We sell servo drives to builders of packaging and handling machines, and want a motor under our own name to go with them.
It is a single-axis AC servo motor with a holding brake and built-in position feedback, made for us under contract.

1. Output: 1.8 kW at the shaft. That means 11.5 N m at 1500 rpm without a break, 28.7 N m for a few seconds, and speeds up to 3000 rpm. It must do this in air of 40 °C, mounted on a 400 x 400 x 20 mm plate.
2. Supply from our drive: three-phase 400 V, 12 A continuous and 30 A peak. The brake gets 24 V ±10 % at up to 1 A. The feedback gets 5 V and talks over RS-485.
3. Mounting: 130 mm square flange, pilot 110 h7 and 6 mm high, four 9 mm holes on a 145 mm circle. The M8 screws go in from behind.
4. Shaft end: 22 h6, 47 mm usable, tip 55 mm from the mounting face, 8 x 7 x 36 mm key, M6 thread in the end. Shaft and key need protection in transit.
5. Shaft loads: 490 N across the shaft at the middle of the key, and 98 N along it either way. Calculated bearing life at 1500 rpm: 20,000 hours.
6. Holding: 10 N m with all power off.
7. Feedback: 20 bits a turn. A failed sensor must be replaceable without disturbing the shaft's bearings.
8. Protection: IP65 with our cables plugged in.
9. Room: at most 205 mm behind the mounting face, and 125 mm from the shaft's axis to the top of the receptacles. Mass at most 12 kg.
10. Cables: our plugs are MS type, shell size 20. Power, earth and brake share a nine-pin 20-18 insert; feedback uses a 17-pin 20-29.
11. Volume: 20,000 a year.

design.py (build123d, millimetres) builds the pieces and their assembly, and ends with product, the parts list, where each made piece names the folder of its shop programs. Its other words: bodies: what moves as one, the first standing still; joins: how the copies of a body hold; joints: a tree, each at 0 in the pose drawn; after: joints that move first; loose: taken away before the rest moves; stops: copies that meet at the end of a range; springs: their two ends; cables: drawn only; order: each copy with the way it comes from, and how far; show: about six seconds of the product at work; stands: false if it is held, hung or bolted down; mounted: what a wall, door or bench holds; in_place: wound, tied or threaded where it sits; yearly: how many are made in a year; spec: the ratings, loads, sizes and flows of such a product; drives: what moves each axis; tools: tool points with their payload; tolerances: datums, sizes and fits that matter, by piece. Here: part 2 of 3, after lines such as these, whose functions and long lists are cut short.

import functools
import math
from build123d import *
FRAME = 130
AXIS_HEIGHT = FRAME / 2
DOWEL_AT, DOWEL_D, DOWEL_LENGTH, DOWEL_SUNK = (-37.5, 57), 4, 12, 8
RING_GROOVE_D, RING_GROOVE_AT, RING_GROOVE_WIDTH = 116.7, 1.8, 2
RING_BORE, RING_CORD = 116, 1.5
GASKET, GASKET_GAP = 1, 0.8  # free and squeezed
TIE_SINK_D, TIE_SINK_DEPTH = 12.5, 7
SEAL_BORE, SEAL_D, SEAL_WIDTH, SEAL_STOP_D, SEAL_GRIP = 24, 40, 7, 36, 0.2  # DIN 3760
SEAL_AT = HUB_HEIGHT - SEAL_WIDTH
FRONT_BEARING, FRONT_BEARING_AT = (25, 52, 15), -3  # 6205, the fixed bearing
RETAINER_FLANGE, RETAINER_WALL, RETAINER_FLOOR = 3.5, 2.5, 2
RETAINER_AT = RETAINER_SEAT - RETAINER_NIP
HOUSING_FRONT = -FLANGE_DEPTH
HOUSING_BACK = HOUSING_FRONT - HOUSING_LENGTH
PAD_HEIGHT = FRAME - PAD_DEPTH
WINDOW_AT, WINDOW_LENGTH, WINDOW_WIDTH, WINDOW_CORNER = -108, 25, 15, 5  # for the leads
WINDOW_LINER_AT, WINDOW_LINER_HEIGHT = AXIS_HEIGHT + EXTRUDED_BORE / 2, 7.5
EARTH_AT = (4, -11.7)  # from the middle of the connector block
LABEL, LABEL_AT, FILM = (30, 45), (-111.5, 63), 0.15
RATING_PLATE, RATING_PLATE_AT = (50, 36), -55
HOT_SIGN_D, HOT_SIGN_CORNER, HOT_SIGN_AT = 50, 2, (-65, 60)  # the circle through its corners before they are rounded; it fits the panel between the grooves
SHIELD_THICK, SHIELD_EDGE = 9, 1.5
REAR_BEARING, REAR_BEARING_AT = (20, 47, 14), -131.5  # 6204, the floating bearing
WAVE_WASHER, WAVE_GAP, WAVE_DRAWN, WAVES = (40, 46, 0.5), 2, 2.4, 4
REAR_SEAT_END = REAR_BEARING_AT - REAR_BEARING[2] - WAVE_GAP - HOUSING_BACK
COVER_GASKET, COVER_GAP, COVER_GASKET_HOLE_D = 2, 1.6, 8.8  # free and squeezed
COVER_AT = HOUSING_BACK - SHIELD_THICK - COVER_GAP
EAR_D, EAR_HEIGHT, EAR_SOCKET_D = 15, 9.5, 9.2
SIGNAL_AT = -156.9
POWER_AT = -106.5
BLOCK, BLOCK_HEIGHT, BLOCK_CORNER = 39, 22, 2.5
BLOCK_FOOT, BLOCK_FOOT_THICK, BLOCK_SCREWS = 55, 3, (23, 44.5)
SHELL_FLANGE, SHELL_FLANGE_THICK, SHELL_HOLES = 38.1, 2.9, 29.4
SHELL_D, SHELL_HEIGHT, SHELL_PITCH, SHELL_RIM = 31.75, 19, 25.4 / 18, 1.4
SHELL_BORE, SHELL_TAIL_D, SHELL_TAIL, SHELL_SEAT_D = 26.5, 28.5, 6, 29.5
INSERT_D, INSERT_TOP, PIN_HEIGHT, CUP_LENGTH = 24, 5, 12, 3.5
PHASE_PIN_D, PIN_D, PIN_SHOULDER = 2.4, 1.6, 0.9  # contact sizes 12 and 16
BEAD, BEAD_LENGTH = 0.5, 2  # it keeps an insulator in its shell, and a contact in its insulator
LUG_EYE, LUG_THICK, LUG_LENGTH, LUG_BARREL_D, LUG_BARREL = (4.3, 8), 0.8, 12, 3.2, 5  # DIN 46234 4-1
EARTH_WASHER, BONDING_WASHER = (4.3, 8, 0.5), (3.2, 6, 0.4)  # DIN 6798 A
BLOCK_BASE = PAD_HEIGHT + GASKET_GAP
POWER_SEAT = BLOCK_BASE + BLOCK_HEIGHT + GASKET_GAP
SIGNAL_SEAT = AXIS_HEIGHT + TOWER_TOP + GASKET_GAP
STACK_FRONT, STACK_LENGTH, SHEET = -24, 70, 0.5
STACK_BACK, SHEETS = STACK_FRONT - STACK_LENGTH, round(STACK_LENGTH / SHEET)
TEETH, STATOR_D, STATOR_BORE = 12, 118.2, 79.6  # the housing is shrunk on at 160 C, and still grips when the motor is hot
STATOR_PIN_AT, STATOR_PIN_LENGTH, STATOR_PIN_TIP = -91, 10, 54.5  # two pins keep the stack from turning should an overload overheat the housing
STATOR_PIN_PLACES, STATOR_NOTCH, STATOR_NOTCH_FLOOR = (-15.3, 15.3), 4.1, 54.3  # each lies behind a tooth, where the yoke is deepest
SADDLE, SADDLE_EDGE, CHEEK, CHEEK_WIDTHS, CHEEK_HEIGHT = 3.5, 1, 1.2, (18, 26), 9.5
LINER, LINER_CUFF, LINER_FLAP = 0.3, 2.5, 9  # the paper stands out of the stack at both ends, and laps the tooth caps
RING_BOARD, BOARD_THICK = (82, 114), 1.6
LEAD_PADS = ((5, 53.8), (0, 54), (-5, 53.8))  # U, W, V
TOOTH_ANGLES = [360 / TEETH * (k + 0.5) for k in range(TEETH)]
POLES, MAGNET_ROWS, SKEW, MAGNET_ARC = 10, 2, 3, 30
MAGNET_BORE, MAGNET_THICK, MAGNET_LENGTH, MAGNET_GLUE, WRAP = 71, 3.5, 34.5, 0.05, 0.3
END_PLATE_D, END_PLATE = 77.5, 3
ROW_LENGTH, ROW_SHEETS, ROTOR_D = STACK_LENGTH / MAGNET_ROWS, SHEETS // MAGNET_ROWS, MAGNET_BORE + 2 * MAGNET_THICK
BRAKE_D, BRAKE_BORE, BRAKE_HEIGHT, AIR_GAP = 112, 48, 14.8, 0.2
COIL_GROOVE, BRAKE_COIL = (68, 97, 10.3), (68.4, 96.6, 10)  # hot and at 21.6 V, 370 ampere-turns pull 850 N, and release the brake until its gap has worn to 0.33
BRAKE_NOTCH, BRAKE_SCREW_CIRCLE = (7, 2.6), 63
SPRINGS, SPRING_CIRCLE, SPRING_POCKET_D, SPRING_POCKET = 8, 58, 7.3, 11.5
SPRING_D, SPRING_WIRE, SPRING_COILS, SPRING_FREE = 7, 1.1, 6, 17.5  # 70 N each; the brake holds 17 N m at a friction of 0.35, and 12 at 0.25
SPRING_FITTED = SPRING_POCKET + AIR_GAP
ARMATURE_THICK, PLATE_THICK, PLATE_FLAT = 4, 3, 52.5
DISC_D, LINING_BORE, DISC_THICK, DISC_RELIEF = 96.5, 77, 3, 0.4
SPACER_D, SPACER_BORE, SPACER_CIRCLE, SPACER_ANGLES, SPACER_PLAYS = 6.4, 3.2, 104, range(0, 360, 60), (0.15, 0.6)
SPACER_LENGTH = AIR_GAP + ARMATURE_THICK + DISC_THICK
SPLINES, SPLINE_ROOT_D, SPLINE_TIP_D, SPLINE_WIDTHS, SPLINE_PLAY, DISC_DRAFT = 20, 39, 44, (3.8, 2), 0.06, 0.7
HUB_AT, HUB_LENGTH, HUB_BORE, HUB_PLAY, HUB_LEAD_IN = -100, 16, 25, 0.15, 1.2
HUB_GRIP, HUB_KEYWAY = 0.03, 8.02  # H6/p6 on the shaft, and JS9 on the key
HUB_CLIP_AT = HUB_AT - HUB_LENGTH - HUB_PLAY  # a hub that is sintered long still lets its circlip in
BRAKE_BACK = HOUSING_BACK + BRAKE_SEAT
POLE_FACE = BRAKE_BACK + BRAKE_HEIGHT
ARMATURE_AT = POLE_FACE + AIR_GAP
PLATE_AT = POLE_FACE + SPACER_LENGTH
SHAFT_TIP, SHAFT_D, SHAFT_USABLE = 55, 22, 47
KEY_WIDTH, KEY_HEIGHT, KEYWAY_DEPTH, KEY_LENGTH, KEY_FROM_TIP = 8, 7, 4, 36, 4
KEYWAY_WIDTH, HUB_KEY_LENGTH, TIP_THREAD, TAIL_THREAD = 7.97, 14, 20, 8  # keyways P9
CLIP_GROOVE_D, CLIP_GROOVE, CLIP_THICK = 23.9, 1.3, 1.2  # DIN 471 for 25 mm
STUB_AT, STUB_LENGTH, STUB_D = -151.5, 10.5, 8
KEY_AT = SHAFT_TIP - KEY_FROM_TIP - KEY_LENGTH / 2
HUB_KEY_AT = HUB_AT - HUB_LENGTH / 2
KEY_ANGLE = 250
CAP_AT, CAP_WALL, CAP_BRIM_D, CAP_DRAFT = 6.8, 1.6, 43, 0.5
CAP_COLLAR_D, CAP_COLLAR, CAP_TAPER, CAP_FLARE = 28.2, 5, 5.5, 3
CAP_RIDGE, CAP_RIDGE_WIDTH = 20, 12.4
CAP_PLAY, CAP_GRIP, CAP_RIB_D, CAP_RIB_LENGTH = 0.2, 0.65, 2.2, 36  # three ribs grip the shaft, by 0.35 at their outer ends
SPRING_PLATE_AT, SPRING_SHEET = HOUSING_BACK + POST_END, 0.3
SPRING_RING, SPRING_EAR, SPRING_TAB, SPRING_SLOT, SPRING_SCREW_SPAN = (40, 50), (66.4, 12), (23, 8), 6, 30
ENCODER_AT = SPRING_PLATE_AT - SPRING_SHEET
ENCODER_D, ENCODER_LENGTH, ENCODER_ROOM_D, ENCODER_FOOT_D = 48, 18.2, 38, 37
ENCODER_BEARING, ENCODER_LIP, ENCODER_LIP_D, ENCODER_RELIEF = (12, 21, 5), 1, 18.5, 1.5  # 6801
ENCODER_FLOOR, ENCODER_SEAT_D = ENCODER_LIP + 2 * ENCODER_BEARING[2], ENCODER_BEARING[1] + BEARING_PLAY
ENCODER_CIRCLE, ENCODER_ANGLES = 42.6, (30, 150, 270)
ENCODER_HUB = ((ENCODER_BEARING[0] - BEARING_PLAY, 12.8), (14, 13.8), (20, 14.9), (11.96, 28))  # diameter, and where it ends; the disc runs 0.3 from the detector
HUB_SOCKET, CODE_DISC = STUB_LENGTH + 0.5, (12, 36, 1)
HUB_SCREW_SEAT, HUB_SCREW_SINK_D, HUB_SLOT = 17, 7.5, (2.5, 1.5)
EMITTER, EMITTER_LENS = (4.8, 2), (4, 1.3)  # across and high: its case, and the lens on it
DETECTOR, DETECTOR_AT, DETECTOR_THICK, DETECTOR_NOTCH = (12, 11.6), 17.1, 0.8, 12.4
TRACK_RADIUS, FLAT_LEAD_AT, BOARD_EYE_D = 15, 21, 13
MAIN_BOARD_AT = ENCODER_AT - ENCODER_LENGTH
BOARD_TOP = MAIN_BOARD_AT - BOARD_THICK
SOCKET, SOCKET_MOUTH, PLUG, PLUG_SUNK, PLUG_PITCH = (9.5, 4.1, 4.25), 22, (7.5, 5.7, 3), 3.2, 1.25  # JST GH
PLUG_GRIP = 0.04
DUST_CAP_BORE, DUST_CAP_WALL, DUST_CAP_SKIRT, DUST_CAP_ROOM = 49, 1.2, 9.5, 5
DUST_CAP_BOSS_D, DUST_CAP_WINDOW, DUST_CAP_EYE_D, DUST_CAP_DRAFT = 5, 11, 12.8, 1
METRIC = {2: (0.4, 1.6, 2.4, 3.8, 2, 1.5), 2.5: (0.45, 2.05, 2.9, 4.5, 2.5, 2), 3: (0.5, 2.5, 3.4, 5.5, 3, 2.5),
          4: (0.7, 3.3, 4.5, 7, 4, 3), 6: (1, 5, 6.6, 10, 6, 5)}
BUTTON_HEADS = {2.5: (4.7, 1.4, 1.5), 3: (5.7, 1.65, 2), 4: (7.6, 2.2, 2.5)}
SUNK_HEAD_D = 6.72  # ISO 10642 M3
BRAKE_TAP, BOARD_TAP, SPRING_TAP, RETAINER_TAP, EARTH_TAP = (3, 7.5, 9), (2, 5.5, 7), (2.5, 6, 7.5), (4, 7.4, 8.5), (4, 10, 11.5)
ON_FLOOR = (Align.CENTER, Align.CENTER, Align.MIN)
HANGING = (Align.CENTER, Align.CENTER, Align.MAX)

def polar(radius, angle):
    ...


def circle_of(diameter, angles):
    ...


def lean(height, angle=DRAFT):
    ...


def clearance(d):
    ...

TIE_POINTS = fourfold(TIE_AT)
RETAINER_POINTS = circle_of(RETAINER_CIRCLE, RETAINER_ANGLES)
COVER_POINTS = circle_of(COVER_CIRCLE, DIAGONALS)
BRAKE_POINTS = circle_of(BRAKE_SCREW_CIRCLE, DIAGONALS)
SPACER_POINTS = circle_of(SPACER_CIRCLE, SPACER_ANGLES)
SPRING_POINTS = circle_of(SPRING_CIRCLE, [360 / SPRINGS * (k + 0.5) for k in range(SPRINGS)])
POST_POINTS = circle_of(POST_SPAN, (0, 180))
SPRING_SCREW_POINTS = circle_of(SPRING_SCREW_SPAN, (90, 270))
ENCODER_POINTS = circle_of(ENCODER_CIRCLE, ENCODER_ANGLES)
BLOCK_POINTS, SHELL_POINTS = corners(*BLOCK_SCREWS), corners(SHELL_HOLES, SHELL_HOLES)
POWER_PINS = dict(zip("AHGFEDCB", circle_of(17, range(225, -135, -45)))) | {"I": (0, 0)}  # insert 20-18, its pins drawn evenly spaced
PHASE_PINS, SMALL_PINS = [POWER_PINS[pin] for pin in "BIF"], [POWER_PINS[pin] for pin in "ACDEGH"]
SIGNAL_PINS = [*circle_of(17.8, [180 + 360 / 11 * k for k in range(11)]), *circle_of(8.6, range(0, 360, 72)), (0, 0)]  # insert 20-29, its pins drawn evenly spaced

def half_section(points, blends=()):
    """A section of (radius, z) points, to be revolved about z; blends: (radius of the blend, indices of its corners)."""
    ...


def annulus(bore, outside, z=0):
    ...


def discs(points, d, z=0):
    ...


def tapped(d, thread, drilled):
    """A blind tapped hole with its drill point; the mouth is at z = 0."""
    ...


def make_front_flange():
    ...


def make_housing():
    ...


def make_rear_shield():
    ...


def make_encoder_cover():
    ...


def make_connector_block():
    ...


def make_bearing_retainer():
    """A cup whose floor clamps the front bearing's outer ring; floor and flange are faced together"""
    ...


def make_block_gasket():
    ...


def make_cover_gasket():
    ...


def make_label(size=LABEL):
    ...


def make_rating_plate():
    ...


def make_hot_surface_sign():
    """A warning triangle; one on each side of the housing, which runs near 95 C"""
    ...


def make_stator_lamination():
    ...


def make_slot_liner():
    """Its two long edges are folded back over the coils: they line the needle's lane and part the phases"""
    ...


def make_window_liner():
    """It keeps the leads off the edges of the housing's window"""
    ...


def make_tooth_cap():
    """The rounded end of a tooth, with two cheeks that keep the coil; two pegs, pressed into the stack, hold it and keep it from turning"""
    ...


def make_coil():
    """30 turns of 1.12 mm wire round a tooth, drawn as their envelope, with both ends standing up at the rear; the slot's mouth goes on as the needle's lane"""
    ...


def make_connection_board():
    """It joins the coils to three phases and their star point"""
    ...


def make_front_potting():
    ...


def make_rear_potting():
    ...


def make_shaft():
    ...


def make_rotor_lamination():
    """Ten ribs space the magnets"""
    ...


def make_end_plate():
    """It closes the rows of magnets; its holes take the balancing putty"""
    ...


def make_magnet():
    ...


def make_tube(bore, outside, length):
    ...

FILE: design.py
def make_shaft_cap():
    """A soft cap that guards the shaft and its key in transit."""
    depth = SHAFT_TIP - CAP_AT
    bore = SHAFT_D / 2 + CAP_PLAY + lean(depth, CAP_DRAFT)
    with BuildPart() as rib:  # its end is a ramp for the shaft's tip
        revolve(half_section([(0, 0), (CAP_RIB_D / 2, 0), (CAP_RIB_D / 2 - lean(CAP_RIB_LENGTH, CAP_DRAFT), -CAP_RIB_LENGTH),
                              (0.3, -CAP_RIB_LENGTH - 1.5), (0, -CAP_RIB_LENGTH - 1.5)]), Axis.Z)
    with BuildPart() as cap:
        for wall, mode in ((CAP_WALL, Mode.ADD), (0, Mode.SUBTRACT)):
            with BuildSketch() as outline:
                Circle(bore + wall)
                with Locations(((CAP_RIDGE - CAP_WALL + wall) / 2, 0)):
                    Rectangle(CAP_RIDGE - CAP_WALL + wall, CAP_RIDGE_WIDTH - 2 * (CAP_WALL - wall))
                fillet(outline.vertices().group_by(Axis.X)[-1], 0.8 + wall / 2)
            extrude(amount=depth + wall, taper=CAP_DRAFT, mode=mode)
            if wall:
                fillet(cap.edges().group_by(Axis.Z)[-1], 1)
                extrude(discs([(0, 0)], CAP_BRIM_D), amount=CAP_WALL, taper=5)
            collar = CAP_COLLAR_D / 2 - CAP_WALL + wall
            flare, top = collar + CAP_FLARE + 0.5, CAP_COLLAR + CAP_TAPER
            points = [(0, -1), (flare, -1), (flare, wall), (collar + 0.1, wall), (collar, CAP_COLLAR), (bore + wall - 0.3, top), (0, top)]
            revolve(half_section(points, [(CAP_FLARE, (3,))]), Axis.Z, mode=mode)
        split(bisect_by=Plane.XY)
        with Locations(*[(x, y, depth) for x, y in circle_of(SHAFT_D - 2 * CAP_GRIP + CAP_RIB_D, (60, 180, 300))]):
            add(rib.part)
    return cap.part


# ---------------------------------------------------------------- brake

def brake_magnet_blank():
    with BuildPart() as blank:
        extrude(annulus(BRAKE_BORE, BRAKE_D), amount=BRAKE_HEIGHT)
        extrude(annulus(*COIL_GROOVE[:2], BRAKE_HEIGHT), amount=-COIL_GROOVE[2], mode=Mode.SUBTRACT)
    return blank.part


def make_brake_magnet():
    with BuildPart() as magnet:
        add(brake_magnet_blank())
        extrude(discs(SPRING_POINTS, SPRING_POCKET_D, BRAKE_HEIGHT), amount=-SPRING_POCKET, mode=Mode.SUBTRACT)
        with Locations((0, (BRAKE_D + COIL_GROOVE[1]) / 4, BRAKE_HEIGHT)):
            Box(BRAKE_NOTCH[0], (BRAKE_D - COIL_GROOVE[1]) / 2 + 2, BRAKE_NOTCH[1], align=HANGING, mode=Mode.SUBTRACT)
        with Locations(*[(x, y, BRAKE_HEIGHT) for x, y in SPACER_POINTS], *[Location((x, y, 0), (180, 0, 0)) for x, y in BRAKE_POINTS]):
            add(tapped(*BRAKE_TAP), mode=Mode.SUBTRACT)
    return magnet.part


def make_brake_armature():
    """Three close notches slide on the spacers and take its half of the braking torque; the other three stand clear"""
    with BuildPart() as armature:
        with BuildSketch() as outline:
            Circle(BRAKE_D / 2)
            for angle, play in zip(SPACER_ANGLES, SPACER_PLAYS):
                width = SPACER_D + play
                with PolarLocations(SPACER_CIRCLE / 2 + width / 2, len(SPACER_ANGLES) // 2, angle):
                    SlotOverall(2 * width, width, mode=Mode.SUBTRACT)
            fillet(outline.vertices().filter_by(lambda v: math.hypot(v.X, v.Y) > BRAKE_D / 2 - 0.01 and abs(v.Y) > 0.01), 2)
            Circle(BRAKE_BORE / 2, mode=Mode.SUBTRACT)
        extrude(amount=ARMATURE_THICK)
    return armature.part


def brake_plate_outline():
    """A ring with a flat, past which the phase leads rise."""
    with BuildSketch() as outline:
        add(annulus(LINING_BORE, BRAKE_D))
        with Locations((0, PLATE_FLAT)):
            Rectangle(BRAKE_D, BRAKE_D, align=(Align.CENTER, Align.MIN), mode=Mode.SUBTRACT)
    return outline.sketch


def make_brake_plate():
    with BuildPart() as plate:
        extrude(brake_plate_outline(), amount=PLATE_THICK)
        with Locations(*[(x, y, PLATE_THICK) for x, y in SPACER_POINTS]):
            CounterSinkHole(clearance(3) / 2, SUNK_HEAD_D / 2, counter_sink_angle=90)
    return plate.part


def spline(play=0):
    root, tip = SPLINE_ROOT_D / 2 + play, SPLINE_TIP_D / 2 + play
    foot, crest = (w / 2 + play for w in SPLINE_WIDTHS)
    with BuildSketch() as outline:
        Circle(root)
        with PolarLocations(0, SPLINES):
            Polygon((root - 0.4, -foot), (tip, -crest), (tip, crest), (root - 0.4, foot), align=None)
    return outline.sketch


def make_friction_disc(stock=0):
    """Its web is relieved, so that only the outer band rubs"""
    band = LINING_BORE / 2
    with BuildPart() as disc:
        extrude(discs([(0, 0)], DISC_D, DISC_THICK + stock), amount=-DISC_THICK - 2 * stock, taper=DISC_DRAFT)
        loft([Pos(0, 0, z) * spline(SPLINE_PLAY + lean(DISC_THICK + stock - z, DISC_DRAFT)) for z in (-stock, DISC_THICK + stock)], ruled=True, mode=Mode.SUBTRACT)
        revolve(half_section([(0, DISC_RELIEF), (band - DISC_RELIEF, DISC_RELIEF), (band + 1, -1), (0, -1)]), Axis.Z, mode=Mode.SUBTRACT)
    return disc.part


def hub_section(stock=0):
    with BuildSketch() as section:
        add(spline())
        Circle(HUB_BORE / 2 - stock, mode=Mode.SUBTRACT)
        Rectangle(HUB_BORE / 2 + KEY_HEIGHT - KEYWAY_DEPTH + 0.3, HUB_KEYWAY, align=(Align.MIN, Align.CENTER), mode=Mode.SUBTRACT)
    return section.sketch


def make_brake_hub(stock=0):
    """It is pressed on the shaft over a key; its splines have a lead-in for the friction disc"""
    root, tip = SPLINE_ROOT_D / 2, SPLINE_TIP_D / 2
    with BuildPart() as hub:
        extrude(hub_section(stock), amount=HUB_LENGTH)
        revolve(half_section([(root + 0.3, 0), (tip + 1, 0), (tip + 1, HUB_LEAD_IN), (tip - 0.2, HUB_LEAD_IN)]), Axis.Z, mode=Mode.SUBTRACT)
    return hub.part


def make_brake_spacer():
    return make_tube(SPACER_BORE, SPACER_D, SPACER_LENGTH)


def make_brake_spring():
    return make_tube(SPRING_D - 2 * SPRING_WIRE, SPRING_D, SPRING_FITTED)


# ---------------------------------------------------------------- encoder

def encoder_body_outline():
    """(radius, z) from the rim: down the outside to the front face, and down the inside to the front face."""
    r, room, seat, foot = ENCODER_D / 2, ENCODER_ROOM_D / 2, ENCODER_SEAT_D / 2, ENCODER_FOOT_D / 2
    outside = [(r - 0.4, ENCODER_LENGTH), (r, ENCODER_LENGTH - 0.4), (r, ENCODER_RELIEF + 0.4), (r - 0.4, ENCODER_RELIEF), (foot, ENCODER_RELIEF), (foot, 0)]
    inside = [(room, ENCODER_LENGTH), (room, ENCODER_FLOOR), (seat + 0.3, ENCODER_FLOOR), (seat, ENCODER_FLOOR - 0.3), (seat, ENCODER_LIP),
              (ENCODER_LIP_D / 2, ENCODER_LIP), (ENCODER_LIP_D / 2, 0)]
    return outside, inside


def make_encoder_body():
    outside, inside = encoder_body_outline()
    with BuildPart() as body:
        revolve(half_section(outside + inside[::-1]), Axis.Z)
        with Locations((0, ENCODER_D / 2, ENCODER_FLOOR)):
            Box(DETECTOR_NOTCH, ENCODER_D / 2, ENCODER_LENGTH, align=ON_FLOOR, mode=Mode.SUBTRACT)
        with Locations(*[(x, y, ENCODER_LENGTH) for x, y in ENCODER_POINTS]):
            add(tapped(*BOARD_TAP), mode=Mode.SUBTRACT)
        with Locations(*[Location((x, y, 0), (180, 0, 0)) for x, y in SPRING_SCREW_POINTS]):
            add(tapped(*SPRING_TAP), mode=Mode.SUBTRACT)
    return body.part


def encoder_hub_outline():
    """(radius, z) along the outside, from the front end to the rear one."""
    points, start = [], 0
    for d, end in ENCODER_HUB:
        points += [(d / 2, start), (d / 2, end)]
        start = end
    (r0, z0), (r1, z1) = points[0], points[-1]
    return [(r0 - 0.3, z0), (r0, z0 + 0.3), *points[1:-1], (r1, z1 - 0.3), (r1 - 0.3, z1)]


def make_encoder_hub():
    """It reaches out through the dust cap. With the rotor locked by a current, a tubular key in its slot turns the disc to the magnets,
    through any angle, and the screw is tightened through that key"""
    bore, hole, sink, end = STUB_D / 2, clearance(4) / 2, HUB_SCREW_SINK_D / 2, ENCODER_HUB[-1][1]
    with BuildPart() as hub:
        revolve(half_section([*encoder_hub_outline(), (sink, end), (sink, HUB_SCREW_SEAT), (hole, HUB_SCREW_SEAT), (hole, HUB_SOCKET),
                              (bore, HUB_SOCKET), (bore, 0.3), (bore + 0.3, 0)]), Axis.Z)
        with Locations((0, 0, end)):
            Box(ENCODER_HUB[2][0], *HUB_SLOT, align=HANGING, mode=Mode.SUBTRACT)
    return hub.part


def make_spring_plate():
    """Two tabs hold the encoder and two ears stand on the posts; the ring between them bends as the shaft grows.
    The slots trim the last three degrees of the encoder's setting"""
    with BuildSketch() as eye:
        Circle(SPRING_RING[0] / 2)
        with PolarLocations((SPRING_TAB[0] + SPRING_RING[1]) / 4, 2, 90):
            RectangleRounded((SPRING_RING[1] - SPRING_TAB[0]) / 2, SPRING_TAB[1], 2, mode=Mode.SUBTRACT)
        fillet(eye.vertices().filter_by(lambda v: abs(abs(v.X) - SPRING_TAB[1] / 2) < 0.01 and math.hypot(v.X, v.Y) > SPRING_RING[0] / 2 - 0.01), 1.5)
    with BuildPart() as plate:
        with BuildSketch() as outline:
            Circle(SPRING_RING[1] / 2)
            RectangleRounded(*SPRING_EAR, 3)
            fillet(outline.vertices().filter_by(lambda v: abs(math.hypot(v.X, v.Y) - SPRING_RING[1] / 2) < 0.01), 2)
            add(eye.sketch, mode=Mode.SUBTRACT)
            add(discs(SPRING_SCREW_POINTS, clearance(2.5)), mode=Mode.SUBTRACT)
            with Locations(*POST_POINTS):
                SlotOverall(SPRING_SLOT, clearance(3), rotation=90, mode=Mode.SUBTRACT)
        extrude(amount=SPRING_SHEET)
    return plate.part


def make_detector_board():
    with BuildPart() as board:
        with BuildSketch():
            with Locations((0, DETECTOR_AT)):
                Rectangle(*DETECTOR)
        extrude(amount=DETECTOR_THICK)
    return board.part


def make_encoder_board():
    with BuildPart() as board:
        with BuildSketch():
            add(annulus(BOARD_EYE_D, ENCODER_D))
            add(discs(ENCODER_POINTS, 2.2), mode=Mode.SUBTRACT)
        extrude(amount=BOARD_THICK)
    return board.part


def dust_cap_window():
    """The opening for the plug."""
    with BuildPart() as window:
        with BuildSketch():
            with Locations((0, SOCKET_MOUTH)):
                Rectangle(DUST_CAP_WINDOW, DUST_CAP_WINDOW, align=(Align.CENTER, Align.MIN))
        extrude(amount=2 * DUST_CAP_ROOM, taper=-3)
    return window.part


def make_dust_cap():
    """It keeps dust from the code disc, and its three bosses hold the encoder board down; the hub's end runs in its eye"""
    r, wall, top = DUST_CAP_BORE / 2, DUST_CAP_WALL, DUST_CAP_ROOM + DUST_CAP_WALL
    narrow = lean(DUST_CAP_SKIRT + DUST_CAP_ROOM, DUST_CAP_DRAFT)
    with BuildPart() as cap:
        revolve(half_section([(r, -DUST_CAP_SKIRT), (r + wall, -DUST_CAP_SKIRT), (r + wall - narrow, top), (0, top), (0, DUST_CAP_ROOM), (r - narrow, DUST_CAP_ROOM)],
                             [(1.5, (2,)), (0.5, (5,))]), Axis.Z)
        with BuildSketch(Plane.XY.offset(DUST_CAP_ROOM)):
            with PolarLocations(ENCODER_CIRCLE / 2, len(ENCODER_ANGLES), ENCODER_ANGLES[0]):
                Circle(DUST_CAP_BOSS_D / 2)
                Rectangle(r - ENCODER_CIRCLE / 2 + 0.3, DUST_CAP_BOSS_D - 2, align=(Align.MIN, Align.CENTER))
        extrude(amount=-DUST_CAP_ROOM, taper=DUST_CAP_DRAFT)
        extrude(discs(ENCODER_POINTS, clearance(2)), amount=top, taper=DUST_CAP_DRAFT, mode=Mode.SUBTRACT)
        extrude(discs([(0, 0)], DUST_CAP_EYE_D), amount=top, taper=DUST_CAP_DRAFT, mode=Mode.SUBTRACT)
        add(dust_cap_window(), mode=Mode.SUBTRACT)
    return cap.part


# ---------------------------------------------------------------- bought parts

def make_screw(d, length, kind="cap"):
    """ISO 4762 (cap), ISO 7380 (button) or ISO 10642 (sunk)."""
    pitch, _, _, head, height, key = METRIC[d]
    shank = [(0, -length), (d / 2 - 0.6 * pitch, -length), (d / 2, 0.6 * pitch - length)]
    if kind == "button":
        head, height, key = BUTTON_HEADS[d]
        top = [(d / 2, 0), (head / 2, 0), (head / 2, 0.15 * height), (0.42 * head, 0.55 * height), (0.25 * head, height), (0, height)]
    elif kind == "sunk":
        height, key = 0, 2
        top = [(d / 2, (d - SUNK_HEAD_D) / 2), (SUNK_HEAD_D / 2, 0), (0, 0)]
    else:
        top = [(d / 2, 0), (head / 2, 0), (head / 2, 0.9 * height), (0.45 * head, height), (0, height)]
    with BuildPart() as screw:
        revolve(half_section(shank + top), Axis.Z)
        with BuildSketch(Plane.XY.offset(height)):
            RegularPolygon(key / 2, 6, major_radius=False)
        extrude(amount=-0.6 * key, mode=Mode.SUBTRACT)
    return screw.part


def make_dowel(length=DOWEL_LENGTH):
    with BuildPart() as dowel:
        Cylinder(DOWEL_D / 2, length, align=ON_FLOOR)
        chamfer(dowel.edges().filter_by(GeomType.CIRCLE), 0.4)
    return dowel.part


def make_bearing(bore, outside, width):
    """Inner ring with its raceway, and outer ring with balls and seals, of a sealed deep-groove bearing"""
    depth, edge = (outside - bore) / 2, 0.06 * width
    land, race, recess, ball = bore / 2 + 0.32 * depth, outside / 2 - 0.27 * depth, 0.04 * width, 0.29 * depth
    with BuildPart() as inner:
        revolve(half_section([(bore / 2, 0), (land, 0), (land, width), (bore / 2, width)], [(edge, (0, 3))]), Axis.Z)
        with Locations((0, 0, width / 2)):
            Torus((bore + outside) / 4, ball + 0.03, mode=Mode.SUBTRACT)
    with BuildPart() as outer:
        revolve(half_section([(outside / 2, 0), (outside / 2, width), (race, width), (race, width - recess), (land + 0.05, width - recess),
                              (land + 0.05, recess), (race, recess), (race, 0)], [(edge, (0, 1))]), Axis.Z)
        with Locations((0, 0, width / 2)):
            Torus((bore + outside) / 4, ball)
    return inner.part, outer.part


def make_o_ring():
    with BuildPart() as ring:
        Torus((RING_GROOVE_D + RING_CORD) / 2, RING_CORD / 2)
    return ring.part


def make_lip_seal():
    """Its lip presses 0.25 on the shaft, and its rubber jacket 0.1 on the seat"""
    r, shaft, w = (SEAL_D + SEAL_GRIP) / 2, SEAL_BORE / 2, SEAL_WIDTH
    with BuildPart() as seal:
        revolve(half_section([(r - 1.5, 0), (r - 0.4, 0), (r, 0.6), (r, w), (shaft + 0.3, w), (shaft + 0.3, w - 0.8), (shaft + 1, w - 1.8), (shaft - 0.25, 3),
                              (shaft + 1, 1.7), (shaft + 2.6, 1.7), (shaft + 2.6, w - 1.5), (r - 1.5, w - 1.5)]), Axis.Z)
    return seal.part


def make_wave_washer():
    """3.3 high when free, it gives 130 N in its gap; drawn only 0.2 into each seat"""
    bore, outside, thick = WAVE_WASHER
    rise, steps = (WAVE_DRAWN - thick) / 2, 8 * WAVES
    rims = [Edge.make_spline([Vector(*polar(d / 2, 360 * k / steps), rise * (1 + math.cos(2 * math.pi * WAVES * k / steps))) for k in range(steps)], periodic=True)
            for d in (bore, outside)]
    with BuildPart() as washer:
        extrude(Face.make_surface_from_curves(*rims), amount=thick, dir=(0, 0, 1))
    return washer.part


def make_key(length):
    with BuildPart() as key:
        with BuildSketch(Plane.YZ):
            SlotOverall(length, KEY_WIDTH, rotation=90)
        extrude(amount=KEY_HEIGHT)
        chamfer(key.faces().sort_by(Axis.X)[0].edges() + key.faces().sort_by(Axis.X)[-1].edges(), 0.3)
    return key.part


def make_circlip():
    r = CLIP_GROOVE_D / 2
    with BuildPart() as clip:
        with BuildSketch():
            with Locations((0.6, 0)):
                Circle(r + 2.4)
            add(discs(circle_of(2 * r + 4.2, (167, 193)), 4.6))
            Circle(r, mode=Mode.SUBTRACT)
            Rectangle(2 * r, 2, align=(Align.MAX, Align.CENTER), mode=Mode.SUBTRACT)
            add(discs(circle_of(2 * r + 4.2, (167, 193)), 2), mode=Mode.SUBTRACT)
        extrude(amount=CLIP_THICK)
    return clip.part


def beaded(r):
    """(radius, z) down a barrel with a bead, from the top of the insulator."""
    return [(r, INSERT_TOP), (r, BEAD_LENGTH), (r + BEAD, BEAD_LENGTH), (r + BEAD, 0), (r, 0)]


def make_receptacle_shell():
    r, base, top = SHELL_D / 2, SHELL_FLANGE_THICK, SHELL_FLANGE_THICK + SHELL_HEIGHT
    thread = [(r - 0.7 * (k % 2 == 0), top - SHELL_RIM - 0.3 - k * SHELL_PITCH / 2) for k in range(22)][::-1]
    outside = [(INSERT_D / 2, -SHELL_TAIL), (SHELL_TAIL_D / 2, -SHELL_TAIL), (SHELL_TAIL_D / 2, base), (r, base), *thread, (r - 0.7, top)]
    with BuildPart() as shell:
        with BuildSketch():
            RectangleRounded(SHELL_FLANGE, SHELL_FLANGE, BLOCK_CORNER)
            Circle(SHELL_BORE / 2, mode=Mode.SUBTRACT)
            add(discs(SHELL_POINTS, 3.2), mode=Mode.SUBTRACT)
        extrude(amount=base)
        revolve(half_section([*outside, (SHELL_BORE / 2, top), (SHELL_BORE / 2, INSERT_TOP), *beaded(INSERT_D / 2)], [(SHELL_RIM, (len(outside) - 1,))]), Axis.Z)
        with Locations((SHELL_BORE / 2 - 0.3, 0, INSERT_TOP)):
            Box(1.6, 2, top - INSERT_TOP - 1, align=ON_FLOOR)  # the key for the plug
    return shell.part


def make_receptacle_insert(*contacts):
    """The insulator; contacts: their places and their pins' diameter, for each size"""
    with BuildPart() as insert:
        revolve(half_section([(0, INSERT_TOP), *beaded(INSERT_D / 2), (INSERT_D / 2, -SHELL_TAIL), (0, -SHELL_TAIL)]), Axis.Z)
        for points, d in contacts:
            contact = make_contact(d)
            with Locations(*points):
                add(contact, mode=Mode.SUBTRACT)
    return insert.part


def make_contact(d):
    """A pin above the insulator, and a solder cup below it"""
    pin, barrel, tip, end = d / 2, (d + PIN_SHOULDER) / 2, INSERT_TOP + PIN_HEIGHT, -SHELL_TAIL - CUP_LENGTH
    with BuildPart() as contact:
        revolve(half_section([(0, tip), (pin / 2, tip), (pin, tip - pin), (pin, INSERT_TOP), *beaded(barrel), (barrel, end),
                              (pin, end), (pin, -SHELL_TAIL), (0, -SHELL_TAIL)]), Axis.Z)
    return contact.part


def make_receptacle_gasket():
    with BuildPart() as gasket:
        with BuildSketch():
            RectangleRounded(SHELL_FLANGE, SHELL_FLANGE, BLOCK_CORNER)
            Circle(SHELL_SEAT_D / 2, mode=Mode.SUBTRACT)
            add(discs(SHELL_POINTS, 3.2), mode=Mode.SUBTRACT)
        extrude(amount=GASKET)
    return gasket.part


def make_earth_lug():
    with BuildPart() as lug:
        with BuildSketch():
            Circle(LUG_EYE[1] / 2)
            Rectangle(LUG_LENGTH, LUG_BARREL_D - 1, align=(Align.MAX, Align.CENTER))
            Circle(LUG_EYE[0] / 2, mode=Mode.SUBTRACT)
        extrude(amount=LUG_THICK)
        with BuildSketch(Plane.YZ.offset(-LUG_LENGTH)):
            with Locations((0, LUG_BARREL_D / 2 + 0.1)):
                Circle(LUG_BARREL_D / 2)
        extrude(amount=LUG_BARREL)
    return lug.part


def make_emitter():
    """A point source at the focus of its lens: parallel light throws sharp, true-sized shadows of the disc's lines"""
    (side, height), (lens, rise) = EMITTER, EMITTER_LENS
    with BuildPart() as emitter:
        with Locations((0, 0, height + rise - (radius := (lens ** 2 / 4 + rise ** 2) / (2 * rise)))):
            Sphere(radius)
        split(bisect_by=Plane.XY.offset(height))
        Box(side, side, height, align=ON_FLOOR)
    return emitter.part


def make_socket():
    with BuildPart() as socket:
        Box(*SOCKET, align=(Align.CENTER, Align.MAX, Align.MIN))
        with Locations((0, 0, SOCKET[2] / 2)):
            Box(PLUG[0] - PLUG_GRIP, PLUG_SUNK, PLUG[2] - PLUG_GRIP, align=(Align.CENTER, Align.MAX, Align.CENTER), mode=Mode.SUBTRACT)
    return socket.part


def make_plug():
    with BuildPart() as plug:
        Box(*PLUG, align=(Align.CENTER, Align.MIN, Align.CENTER))
    return plug.part


# ---------------------------------------------------------------- places

MOTOR = Location(Plane((0, 0, AXIS_HEIGHT), x_dir=(0, 1, 0), z_dir=(1, 0, 0)))


def at(station, point=(0, 0), turn=0):
    """The place of a piece whose z points toward the shaft's tip."""
    return MOTOR * Pos(*point, station) * Rot(0, 0, turn)

def back(station, point=(0, 0), turn=0):
    """The place of a piece whose z points toward the rear."""
    return at(station, point, turn) * Rot(0, 180, 0)


def upright(station, height, point=(0, 0)):
    """The place of a piece on top of the motor."""
    return Location((station + point[0], point[1], height))


def spot(station, point=(0, 0)):
    return [station, point[0], AXIS_HEIGHT + point[1]]


SUNK, COVER_SUNK = (GASKET + GASKET_GAP) / 2, (COVER_GASKET + COVER_GAP) / 2  # a gasket is drawn at its free thickness, in the middle of its gap
RING_AT = RING_GROOVE_AT + RING_GROOVE_WIDTH / 2

if __name__ == "__main__":
    stator_lamination, rotor_lamination, end_plate, magnet = make_stator_lamination(), make_rotor_lamination(), make_end_plate(), make_magnet()
    front_inner, front_outer = make_bearing(*FRONT_BEARING)
    rear_inner, rear_outer = make_bearing(*REAR_BEARING)
    small_inner, small_outer = make_bearing(*ENCODER_BEARING)
    shell, shell_gasket, o_ring, dowel, circlip = make_receptacle_shell(), make_receptacle_gasket(), make_o_ring(), make_dowel(), make_circlip()
    spacer, spring, phase_contact, contact = make_brake_spacer(), make_brake_spring(), make_contact(PHASE_PIN_D), make_contact(PIN_D)
    m6x25, m4x12, m4x10, m4x8, m3x10, m3x6, m2x12 = (make_screw(*size) for size in ((6, 25), (4, 12), (4, 10), (4, 8), (3, 10), (3, 6), (2, 12)))
    button_m4, button_m3, button_m25 = (make_screw(*size, "button") for size in ((4, 10), (3, 10), (2.5, 5)))
    sunk_m3, stator_pin, bonding_washer = make_screw(3, 16, "sunk"), make_dowel(STATOR_PIN_LENGTH), make_tube(*BONDING_WASHER)
    shell_screws = [upright(station, seat + SHELL_FLANGE_THICK, p) for station, seat in ((POWER_AT, POWER_SEAT), (SIGNAL_AT, SIGNAL_SEAT)) for p in SHELL_POINTS]
    small_bearings = [ENCODER_AT - ENCODER_LIP - k * ENCODER_BEARING[2] for k in range(2)]
    assembly = Compound(children=[
        at(HOUSING_FRONT) * make_housing(),  # Housing-1
        at(0) * make_front_flange(),  # Front flange-1
        at(HOUSING_BACK) * make_rear_shield(),  # Rear shield-1
        *[place * dowel for place in (at(HOUSING_FRONT - DOWEL_SUNK, DOWEL_AT), back(HOUSING_BACK + DOWEL_SUNK, DOWEL_AT))],  # Dowel
        *[at(station) * o_ring for station in (HOUSING_FRONT - RING_AT, HOUSING_BACK + RING_AT)],  # O-ring
        *[at(-TIE_SINK_DEPTH, p) * m6x25 for p in TIE_POINTS],  # Flange screw
        *[back(HOUSING_BACK - SHIELD_THICK, p) * m6x25 for p in TIE_POINTS],  # Shield screw
        at(SEAL_AT) * make_lip_seal(),  # Lip seal-1
        back(FRONT_BEARING_AT) * front_inner,  # Front bearing inner ring-1
        back(FRONT_BEARING_AT) * front_outer,  # Front bearing outer ring-1
        back(RETAINER_AT) * make_bearing_retainer(),  # Bearing retainer-1
        *[back(RETAINER_AT - RETAINER_FLANGE, p) * button_m4 for p in RETAINER_POINTS],  # Retainer screw
        back(REAR_BEARING_AT) * rear_inner,  # Rear bearing inner ring-1
        back(REAR_BEARING_AT) * rear_outer,  # Rear bearing outer ring-1
        at(HOUSING_BACK + REAR_SEAT_END - (WAVE_DRAWN - WAVE_GAP) / 2) * make_wave_washer(),  # Wave washer-1
        *[at(STACK_BACK + k * SHEET) * stator_lamination for k in range(SHEETS)],  # Stator lamination
        *[upright(STATOR_PIN_AT, AXIS_HEIGHT + STATOR_PIN_TIP, (0, across)) * stator_pin for across in STATOR_PIN_PLACES],  # Stator pin
        *[at(STACK_BACK - LINER_CUFF, turn=a - 180 / TEETH) * make_slot_liner() for a in TOOTH_ANGLES],  # Slot liner
        *[place * make_tooth_cap() for a in TOOTH_ANGLES for place in (at(STACK_FRONT, turn=a), back(STACK_BACK, turn=a + 180))],  # Tooth cap
        *[at(STACK_BACK + STACK_LENGTH / 2, turn=a) * make_coil() for a in TOOTH_ANGLES],  # Coil
        back(STACK_BACK - CHEEK_HEIGHT) * make_connection_board(),  # Connection board-1
        at(STACK_FRONT) * make_front_potting(),  # Front potting-1
        back(STACK_BACK) * make_rear_potting(),  # Rear potting-1
        upright(WINDOW_AT, WINDOW_LINER_AT) * make_window_liner(),  # Window liner-1
        at(0, turn=KEY_ANGLE) * make_shaft(),  # Shaft-1
        *[at(STACK_BACK + k * SHEET, turn=k // ROW_SHEETS * SKEW) * rotor_lamination for k in range(SHEETS)],  # Rotor lamination
        *[place * end_plate for place in (at(STACK_BACK - END_PLATE), at(STACK_FRONT, turn=SKEW))],  # End plate
        *[at(STACK_BACK + (row + 0.5) * ROW_LENGTH - MAGNET_LENGTH / 2, turn=360 / POLES * k + row * SKEW) * magnet for row in range(MAGNET_ROWS) for k in range(POLES)],  # Magnet
        at(STACK_BACK) * make_tube(ROTOR_D, ROTOR_D + 2 * WRAP, STACK_LENGTH),  # Rotor wrap-1
        at(KEY_AT, polar(SHAFT_D / 2 - KEYWAY_DEPTH, KEY_ANGLE), KEY_ANGLE) * make_key(KEY_LENGTH),  # Shaft key-1
        at(HUB_KEY_AT, polar(HUB_BORE / 2 - KEYWAY_DEPTH, KEY_ANGLE), KEY_ANGLE) * make_key(HUB_KEY_LENGTH),  # Hub key-1
        *[place * circlip for place in (at(FRONT_BEARING_AT), back(HUB_CLIP_AT))],  # Circlip
        at(CAP_AT, turn=KEY_ANGLE) * make_shaft_cap(),  # Shaft cap-1
        at(HUB_AT - HUB_LENGTH, turn=KEY_ANGLE) * make_brake_hub(),  # Brake hub-1
        at(PLATE_AT - DISC_THICK, turn=KEY_ANGLE) * make_friction_disc(),  # Friction disc-1
        at(BRAKE_BACK) * make_brake_magnet(),  # Brake magnet-1
        at(POLE_FACE - COIL_GROOVE[2]) * make_tube(*BRAKE_COIL),  # Brake coil-1
        *[at(POLE_FACE - SPRING_POCKET, p) * spring for p in SPRING_POINTS],  # Brake spring
        at(ARMATURE_AT) * make_brake_armature(),  # Brake armature-1
        *[at(POLE_FACE, p) * spacer for p in SPACER_POINTS],  # Brake spacer
        at(PLATE_AT) * make_brake_plate(),  # Brake plate-1
        *[at(PLATE_AT + PLATE_THICK, p) * sunk_m3 for p in SPACER_POINTS],  # Brake plate screw
        *[back(HOUSING_BACK - SHIELD_THICK, p) * m3x10 for p in BRAKE_POINTS],  # Brake screw
        back(ENCODER_AT) * make_encoder_body(),  # Encoder body-1
        *[back(station) * small_inner for station in small_bearings],  # Encoder bearing inner ring
        *[back(station) * small_outer for station in small_bearings],  # Encoder bearing outer ring
        back(STUB_AT) * make_encoder_hub(),  # Encoder hub-1
        back(STUB_AT - ENCODER_HUB[2][1]) * make_tube(*CODE_DISC),  # Code disc-1
        back(STUB_AT - HUB_SCREW_SEAT) * m4x12,  # Hub screw-1
        back(SPRING_PLATE_AT) * make_spring_plate(),  # Spring plate-1
        *[at(SPRING_PLATE_AT, p) * button_m25 for p in SPRING_SCREW_POINTS],  # Spring plate screw
        *[back(ENCODER_AT, p) * m3x6 for p in POST_POINTS],  # Post screw
        back(ENCODER_AT - ENCODER_FLOOR) * make_detector_board(),  # Detector board-1
        back(MAIN_BOARD_AT) * make_encoder_board(),  # Encoder board-1
        at(MAIN_BOARD_AT, (0, TRACK_RADIUS)) * make_emitter(),  # Emitter-1
        back(BOARD_TOP, (0, SOCKET_MOUTH)) * make_socket(),  # Encoder socket-1
        back(BOARD_TOP - SOCKET[2] / 2, (0, SOCKET_MOUTH - PLUG_SUNK)) * make_plug(),  # Encoder plug-1
        back(BOARD_TOP) * make_dust_cap(),  # Dust cap-1
        *[back(BOARD_TOP - DUST_CAP_ROOM - DUST_CAP_WALL, p) * m2x12 for p in ENCODER_POINTS],  # Dust cap screw
        back(COVER_AT + COVER_SUNK) * make_cover_gasket(),  # Cover gasket-1
        at(COVER_AT) * make_encoder_cover(),  # Encoder cover-1
        *[back(COVER_AT - EAR_HEIGHT, p) * m4x10 for p in COVER_POINTS],  # Cover screw
        upright(POWER_AT, PAD_HEIGHT, EARTH_AT) * make_earth_lug(),  # Earth lug-1
        upright(POWER_AT, PAD_HEIGHT + LUG_THICK, EARTH_AT) * make_tube(*EARTH_WASHER),  # Earth washer-1
        upright(POWER_AT, PAD_HEIGHT + LUG_THICK + EARTH_WASHER[2], EARTH_AT) * m4x8,  # Earth screw-1
        upright(POWER_AT, BLOCK_BASE - SUNK) * make_block_gasket(),  # Block gasket-1
        upright(POWER_AT, BLOCK_BASE) * make_connector_block(),  # Connector block-1
        *[upright(POWER_AT, BLOCK_BASE + BLOCK_FOOT_THICK, p) * m3x10 for p in BLOCK_POINTS],  # Block screw
        *[place * shell_gasket for place in (upright(POWER_AT, POWER_SEAT - SUNK), upright(SIGNAL_AT, SIGNAL_SEAT - SUNK))],  # Receptacle gasket
        upright(POWER_AT, POWER_SEAT) * shell,  # Power receptacle-1
        upright(POWER_AT, POWER_SEAT) * make_receptacle_insert((PHASE_PINS, PHASE_PIN_D), (SMALL_PINS, PIN_D)),  # Power insert-1
        *[upright(POWER_AT, POWER_SEAT, p) * phase_contact for p in PHASE_PINS],  # Phase contact
        *[upright(POWER_AT, POWER_SEAT, p) * contact for p in SMALL_PINS],  # Power contact
        upright(SIGNAL_AT, SIGNAL_SEAT) * shell,  # Encoder receptacle-1
        upright(SIGNAL_AT, SIGNAL_SEAT) * make_receptacle_insert((SIGNAL_PINS, PIN_D)),  # Encoder insert-1
        *[upright(SIGNAL_AT, SIGNAL_SEAT, p) * contact for p in SIGNAL_PINS],  # Encoder contact
        *[place * bonding_washer for place in shell_screws],  # Bonding washer
        *[place * Pos(0, 0, BONDING_WASHER[2]) * button_m3 for place in shell_screws],  # Receptacle screw
        Location((LABEL_AT[0], -FRAME / 2, LABEL_AT[1]), (90, 0, 0)) * make_label(),  # Label-1
        upright(RATING_PLATE_AT, FRAME) * make_rating_plate(),  # Rating plate-1
        *[Location((HOT_SIGN_AT[0], side * FRAME / 2, HOT_SIGN_AT[1]), (0, 0, turn)) * Rot(90, 0, 0) * make_hot_surface_sign() for side, turn in ((-1, 0), (1, 180))],  # Hot surface sign
    ])


# ---------------------------------------------------------------- product

def copies(name, count, first=1):
    return [f"{name}-{k}" for k in range(first, first + count)]


def made(name, material, finish, **more):
    return {name: {"folder": name.lower().replace(" ", "_"), "material": material, "finish": finish, **more}}


def bought(name, what, material=None, finish=None, **more):
    return {name: {"bought": what, **({"material": material} if material else {}), **({"finish": finish} if finish else {}), **more}}


def put(names, way, travel):
    return {"put": [names] if isinstance(names, str) else names, "from": way, "travel": travel}


def one_by_one(names, way, travel):
    return [put(name, way, travel) for name in names]


def laid(start, way, bend, *moves):
    """Places and ways along a wire. A move is a straight length, or the way that it takes by a quarter turn of that radius."""
    point, points = Vector(start), [(start, way)]
    for move in moves:
        if isinstance(move, list):
            point, way = point + (Vector(way) + Vector(move)) * bend, move
        else:
            point += Vector(way) * move
        points.append((list(point), way))
    return points


def wire(d, finish, points):
    return {"d": d, "finish": finish, "through": [["frame", point, way] for point, way in points]}


def cup(station, seat, pin):
    return [station + pin[0], pin[1], seat - SHELL_TAIL - CUP_LENGTH], UP


def phase_lead(pad, pin):
    """Folded in an S, so that the receptacle lifts out of its block to be soldered."""
    end, spread = cup(POWER_AT, POWER_SEAT, pin), pin[1] + pad[0]
    under = [POWER_AT + LEAD_BEND, pin[1] - spread / 2, end[0][2] - LEAD_BEND], list(Vector(-1.5 * LEAD_BEND, spread, 0).normalized())
    return [*laid(spot(PADS_AT, (-pad[0], pad[1])), REAR, LEAD_BEND, UP, FRONT, 3.5, UP), under, end]


def earth_lead():
    """Round the block's bore, with as much slack as the phase leads."""
    barrel = [POWER_AT + EARTH_AT[0] - LUG_LENGTH, EARTH_AT[1], PAD_HEIGHT + LUG_BARREL_D / 2]
    end = cup(POWER_AT, POWER_SEAT, POWER_PINS["E"])
    rising = [POWER_AT + 4.5, 12, end[0][2] - 8], list(Vector(1, -1, 1).normalized())
    return [*laid(barrel, REAR, LEAD_BEND, ACROSS, 13, FRONT), rising, end]


def brake_lead(side, pin):
    """Out of the magnet's notch, and folded between the phase leads."""
    start = spot(POLE_FACE - BRAKE_NOTCH[1] / 2, (side * LEAD_PADS[0][0] / 2, BRAKE_COIL[1] / 2))
    return [*laid(start, UP, 4, 7, FRONT, 11.8, UP, REAR, 3), cup(POWER_AT, POWER_SEAT, POWER_PINS[pin])]


def signal_lead(k, pin):
    """From the plug round the dust cap and back: a loop that lets the cover come off before the plug."""
    r, end = LOOP_RADIUS - k * LOOP_PITCH, cup(SIGNAL_AT, SIGNAL_SEAT, SIGNAL_PINS[pin])
    station, turn = end[0][0], LOOP_ANGLES[-1] - math.degrees((end[0][0] - PLUG_AT) / 2 / r)
    return [(spot(PLUG_AT, (k * PLUG_PITCH, PLUG_END)), UP), *[(spot(PLUG_AT, polar(r, a)), [0, *polar(1, a - 90)]) for a in LOOP_ANGLES],
            (spot((PLUG_AT + station) / 2, polar(r, turn)), FRONT), *[(spot(station, polar(r, a)), [0, *polar(1, a + 90)]) for a in LOOP_ANGLES[::-1]], end]


FRONT, REAR, UP, DOWN, ACROSS = [1, 0, 0], [-1, 0, 0], [0, 0, 1], [0, 0, -1], [0, 1, 0]
BLACK, BLACK_STEEL, GREY = "#2e3032 paint", "blackened steel", "#4c504e paint"
STATOR_SHEETS, ROTOR_SHEETS = copies("Stator lamination", SHEETS), copies("Rotor lamination", SHEETS)
PACKS = [ROTOR_SHEETS[k:k + ROW_SHEETS] for k in range(0, SHEETS, ROW_SHEETS)]
MAGNETS, COILS, LINERS = copies("Magnet", POLES * MAGNET_ROWS), copies("Coil", TEETH), copies("Slot liner", TEETH)
FRONT_CAPS, REAR_CAPS = copies("Tooth cap", 2 * TEETH)[::2], copies("Tooth cap", 2 * TEETH)[1::2]
POWER_UNIT, SIGNAL_UNIT = "receptacle MS3102E20-18P, 9 pins, 500 V 23 A", "receptacle MS3102E20-29P, 17 pins"
KEY_WAY = [0, *polar(1, KEY_ANGLE)]
PADS_AT, DETECTOR_TOP = STACK_BACK - CHEEK_HEIGHT - BOARD_THICK, ENCODER_AT - ENCODER_FLOOR - DETECTOR_THICK
LEAD_BEND, LOOP_RADIUS, LOOP_PITCH, LOOP_ANGLES = 5, 30.5, 0.9, (70, 45, 20)
PLUG_AT, PLUG_END = BOARD_TOP - SOCKET[2] / 2, SOCKET_MOUTH - PLUG_SUNK + PLUG[1]

product = {
    "name": "AC servo motor, 130 mm frame, 1.8 kW, with brake and encoder",
    "yearly": 20000,
    "pieces": {
        **made("Housing", "aluminium 6063-T6", BLACK),
        **made("Front flange", "aluminium A380", BLACK),
        **made("Rear shield", "aluminium A380", BLACK),
        **made("Encoder cover", "aluminium A380", BLACK),
        **made("Connector block", "aluminium A380", BLACK),
        **made("Bearing retainer", "aluminium A380", "aluminium"),
        **made("Stator lamination", "electrical steel M400-50A", "steel"),  # each sheet has an insulating coat
        **made("Rotor lamination", "electrical steel M400-50A", "steel"),
        **made("Tooth cap", "PBT-GF30 V0", "white plastic"),
        **made("Connection board", "FR4", "green"),
        **made("Shaft", "steel C45", "steel"),
        **made("End plate", "stainless steel 304", "stainless steel"),
        **made("Shaft cap", "TPE", "#0aa5e6 plastic"),
        **made("Brake hub", "sintered steel", "steel"),
        **made("Friction disc", "bakelite", "#5a4630 plastic"),  # phenolic friction compound
        **made("Brake magnet", "sintered steel", BLACK_STEEL),  # soft magnetic iron
        **made("Brake spring", "spring steel", "steel"),
        **made("Brake armature", "mild steel S235", BLACK_STEEL),
        **made("Brake spacer", "sintered steel", "steel"),
        **made("Brake plate", "mild steel S235", BLACK_STEEL),
        **made("Encoder body", "aluminium 6061-T6", "aluminium"),
        **made("Encoder hub", "brass C360", "brass"),
        **made("Spring plate", "stainless spring steel 301", "stainless steel", flexible=True),
        **made("Detector board", "FR4", "green"),
        **made("Encoder board", "FR4", "green"),
        **made("Dust cap", "PPS-GF40", "black plastic"),
        **made("Cover gasket", "rubber NBR", "black rubber"),
        **made("Block gasket", "rubber NBR", "black rubber"),
        **made("Label", "PET", "#eef2f5 plastic"),
        **made("Rating plate", "PET", "#c9ccd0 plastic"),
        **bought("Hot surface sign", "warning sign ISO 7010-W017, hot surface, 40 mm wide, self-adhesive polyester for 120 C", "PET", "#f7c600 plastic"),
        **bought("Coil", "enamelled copper wire 1.12 mm grade 2, winding of 30 turns, 400 V 9 A", "copper", "copper", grams=52),  # only the wire is bought
        **bought("Brake coil", "enamelled copper wire 0.375 mm, winding of 730 turns, 24 V 19 W", "copper", "copper", grams=190),  # only the wire is bought
        **bought("Slot liner", "aramid insulating paper 0.3 mm", "aramid paper", "#e9dfc0 plastic", grams=1.4, flexible=True),
        **bought("Window liner", "aramid insulating paper 0.3 mm, self-adhesive", "aramid paper", "#e9dfc0 plastic", grams=0.2, flexible=True),
        **bought("Front potting", "filled epoxy potting resin", "epoxy resin", "#d9d5c9 plastic", grams=31),
        **bought("Rear potting", "filled epoxy potting resin", "epoxy resin", "#d9d5c9 plastic", grams=50),
        **bought("Magnet", "NdFeB arc magnet N38SH, R39 x R35.5 x 30 degrees x 34.5", "NdFeB", "nickel", grams=18),  # magnetised on the finished rotor
        **bought("Rotor wrap", "glass fibre banding tape with resin, 0.3 mm", "glass fibre", "#c9b777 plastic", grams=10),
        **bought("Front bearing inner ring", "BEARING 6205"), **bought("Front bearing outer ring", "BEARING 6205"),
        **bought("Rear bearing inner ring", "BEARING 6204"), **bought("Rear bearing outer ring", "BEARING 6204"),
        **bought("Encoder bearing inner ring", "BEARING 6801"), **bought("Encoder bearing outer ring", "BEARING 6801"),
        **bought("Wave washer", "wave spring washer 40 x 46 x 0.5 for 6204, 4 waves, 130 N", "spring steel", BLACK_STEEL, flexible=True),
        **bought("Lip seal", "radial shaft seal TC 24 x 40 x 7", "rubber NBR", "black rubber", grams=9),
        **bought("O-ring", f"ORING {RING_BORE}x{RING_CORD}", "rubber NBR"),
        **bought("Shaft key", "parallel key DIN 6885 A 8 x 7 x 36", "steel C45", "steel"),
        **bought("Hub key", "parallel key DIN 6885 A 8 x 7 x 14", "steel C45", "steel"),
        **bought("Circlip", "circlip DIN 471 25 x 1.2", "spring steel", BLACK_STEEL, flexible=True),
        **bought("Dowel", "ISO2338 4x12"), **bought("Stator pin", "ISO2338 4x10"),
        **bought("Emitter", "infrared point-source LED with collimating lens for encoders, 850 nm 50 mA, 125 C", "epoxy resin", "clear", grams=0.1),
        **bought("Code disc", "glass code disc 36 x 12 x 1, 2048 lines with index and commutation tracks", "glass", "clear", grams=2),
        **bought("Encoder socket", "JST GH socket SM05B-GHS-TB, 5 pins", "PA6", "#e8e0c8 plastic", grams=0.3),
        **bought("Encoder plug", "JST GH plug GHR-05V-S, 5 pins, keyed", "PA6", "white plastic", grams=0.2),
        **bought("Earth lug", "ring terminal DIN 46234 M4 for 1 mm2", "copper", "tin"),
        **bought("Earth washer", "serrated lock washer DIN 6798 A 4.3, captive on its screw", "spring steel", "zinc steel"),
        **bought("Bonding washer", "serrated lock washer DIN 6798 A 3.2, captive on its screw", "spring steel", "zinc steel"),
        **bought("Power receptacle", POWER_UNIT, "aluminium", GREY, grams=24), **bought("Power insert", POWER_UNIT, "bakelite", "black plastic", grams=7),
        **bought("Phase contact", POWER_UNIT, "brass", "silver"), **bought("Power contact", POWER_UNIT, "brass", "silver"),
        **bought("Encoder receptacle", SIGNAL_UNIT, "aluminium", GREY, grams=24), **bought("Encoder insert", SIGNAL_UNIT, "bakelite", "black plastic", grams=7),
        **bought("Encoder contact", SIGNAL_UNIT, "brass", "silver"),
        **bought("Receptacle gasket", "flange gasket for MS3102 shell 20, 1 mm", "rubber CR", "black rubber"),  # the screws' torque sets its squeeze
        # The black screws go in with thread locker, which the joins leave out
        **{name: {"bought": size, "finish": BLACK_STEEL} for name, size in {
            "Flange screw": "ISO4762 M6x25", "Shield screw": "ISO4762 M6x25", "Retainer screw": "ISO7380 M4x10", "Brake plate screw": "ISO10642 M3x16",
            "Brake screw": "ISO4762 M3x10", "Hub screw": "ISO4762 M4x12", "Spring plate screw": "ISO7380 M2.5x5", "Post screw": "ISO4762 M3x6",
            "Dust cap screw": "ISO4762 M2x12", "Cover screw": "ISO4762 M4x10"}.items()},
        # The plated screws carry the earth, and go dry into bare threads
        **{name: {"bought": size, "finish": "zinc steel"} for name, size in {
            "Earth screw": "ISO4762 M4x8", "Block screw": "ISO4762 M3x10", "Receptacle screw": "ISO7380 M3x10"}.items()},
    },
    "bodies": {
        "frame": ["Housing-1"],
        "rotor": ["Shaft-1", *ROTOR_SHEETS, *MAGNETS, *copies("End plate", 2), "Rotor wrap-1", "Shaft key-1", "Hub key-1", *copies("Circlip", 2),
                  "Front bearing inner ring-1", "Rear bearing inner ring-1", "Brake hub-1",
                  "Friction disc-1",  # it also floats along the hub's splines, by half the air gap
                  "Encoder hub-1", *copies("Encoder bearing inner ring", 2), "Code disc-1", "Hub screw-1"],
        "armature": ["Brake armature-1"],
        "cap": ["Shaft cap-1"],
    },
    "joins": [
        *[[a, b, "glue"] for sheets in (STATOR_SHEETS, ROTOR_SHEETS) for a, b in zip(sheets, sheets[1:])],
        *[[sheet, "Housing-1", "press"] for sheet in STATOR_SHEETS],
        *[[sheet, "Shaft-1", "press"] for sheet in (*ROTOR_SHEETS, *copies("End plate", 2))],
        *[[name, resin, "glue"] for resin, names in (("Front potting-1", [*FRONT_CAPS, *COILS, STATOR_SHEETS[-1]]),
                                                     ("Rear potting-1", [*REAR_CAPS, *COILS, STATOR_SHEETS[0], "Connection board-1"])) for name in names],
        *[[name, sheet, "press"] for names, sheet in ((FRONT_CAPS, STATOR_SHEETS[-1]), (REAR_CAPS, STATOR_SHEETS[0])) for name in names],
        *[[liner, coil, "glue"] for liner, coil in zip(LINERS, COILS)],  # by the resin in the slots
        *[[coil, "Connection board-1", "solder"] for coil in COILS],
        *[[name, "Rotor wrap-1", "glue"] for name in MAGNETS],
        *[[name, PACKS[k // POLES][ROW_SHEETS // 2], "glue"] for k, name in enumerate(MAGNETS)],  # each is glued to its whole pack
        ["End plate-1", ROTOR_SHEETS[0], "glue"], ["End plate-2", ROTOR_SHEETS[-1], "glue"],  # with the magnets' epoxy
        *[[name, "Housing-1", "press"] for name in (*copies("Dowel", 2), *copies("Stator pin", 2))],
        *[[name, "Shaft-1", "press"] for name in ("Front bearing inner ring-1", "Rear bearing inner ring-1", "Shaft key-1", "Hub key-1", "Brake hub-1")],
        *[[name, "Encoder hub-1", "glue"] for name in copies("Encoder bearing inner ring", 2)],
        *[[name, "Encoder body-1", "glue"] for name in copies("Encoder bearing outer ring", 2)],  # in a jig that sets their preload and the disc's gap
        ["Lip seal-1", "Front flange-1", "press"], ["Brake coil-1", "Brake magnet-1", "glue"], ["Code disc-1", "Encoder hub-1", "glue"],
        ["Detector board-1", "Encoder body-1", "glue"], ["Encoder socket-1", "Encoder board-1", "solder"], ["Emitter-1", "Encoder board-1", "solder"],
        ["Encoder plug-1", "Encoder socket-1", "press"],  # the plug's own latch holds it
        *[[name, "Housing-1", "glue"] for name in ("Label-1", "Rating plate-1", *copies("Hot surface sign", 2), "Window liner-1")], ["Block gasket-1", "Connector block-1", "glue"],  # self-adhesive
    ],
    "joints": [
        {"name": "shaft", "type": "hinge", "on": "frame", "moves": "rotor", "at": spot(0), "axis": FRONT, "after": {"brake": -AIR_GAP}},
        {"name": "brake", "type": "slide", "on": "frame", "moves": "armature", "at": spot(ARMATURE_AT), "axis": FRONT, "range": [-AIR_GAP, 0]},
        {"name": "cap", "type": "slide", "on": "rotor", "moves": "cap", "at": spot(CAP_AT), "axis": FRONT, "range": [0, 60], "loose": True},  # it is pulled off for good before the motor runs
    ],
    "stops": [{"joint": "brake", "at": 0, "between": ["Brake armature-1", "Friction disc-1"]},
              {"joint": "brake", "at": -AIR_GAP, "between": ["Brake armature-1", "Brake magnet-1"]}],
    "springs": [{"copy": name, "from": ["frame", spot(POLE_FACE - SPRING_POCKET, p)], "to": ["armature", spot(ARMATURE_AT, p)]}
                for name, p in zip(copies("Brake spring", SPRINGS), SPRING_POINTS)],
    "drives": [{"joint": "shaft", "by": ["Coil-1", "Magnet-1"], "rated": 11.5, "peak": 28.7, "speed": 18000, "brake": True}],  # by all the coils and magnets
    "tools": [{"on": "Shaft-1", "at": spot(KEY_AT), "payload_kg": 50}],
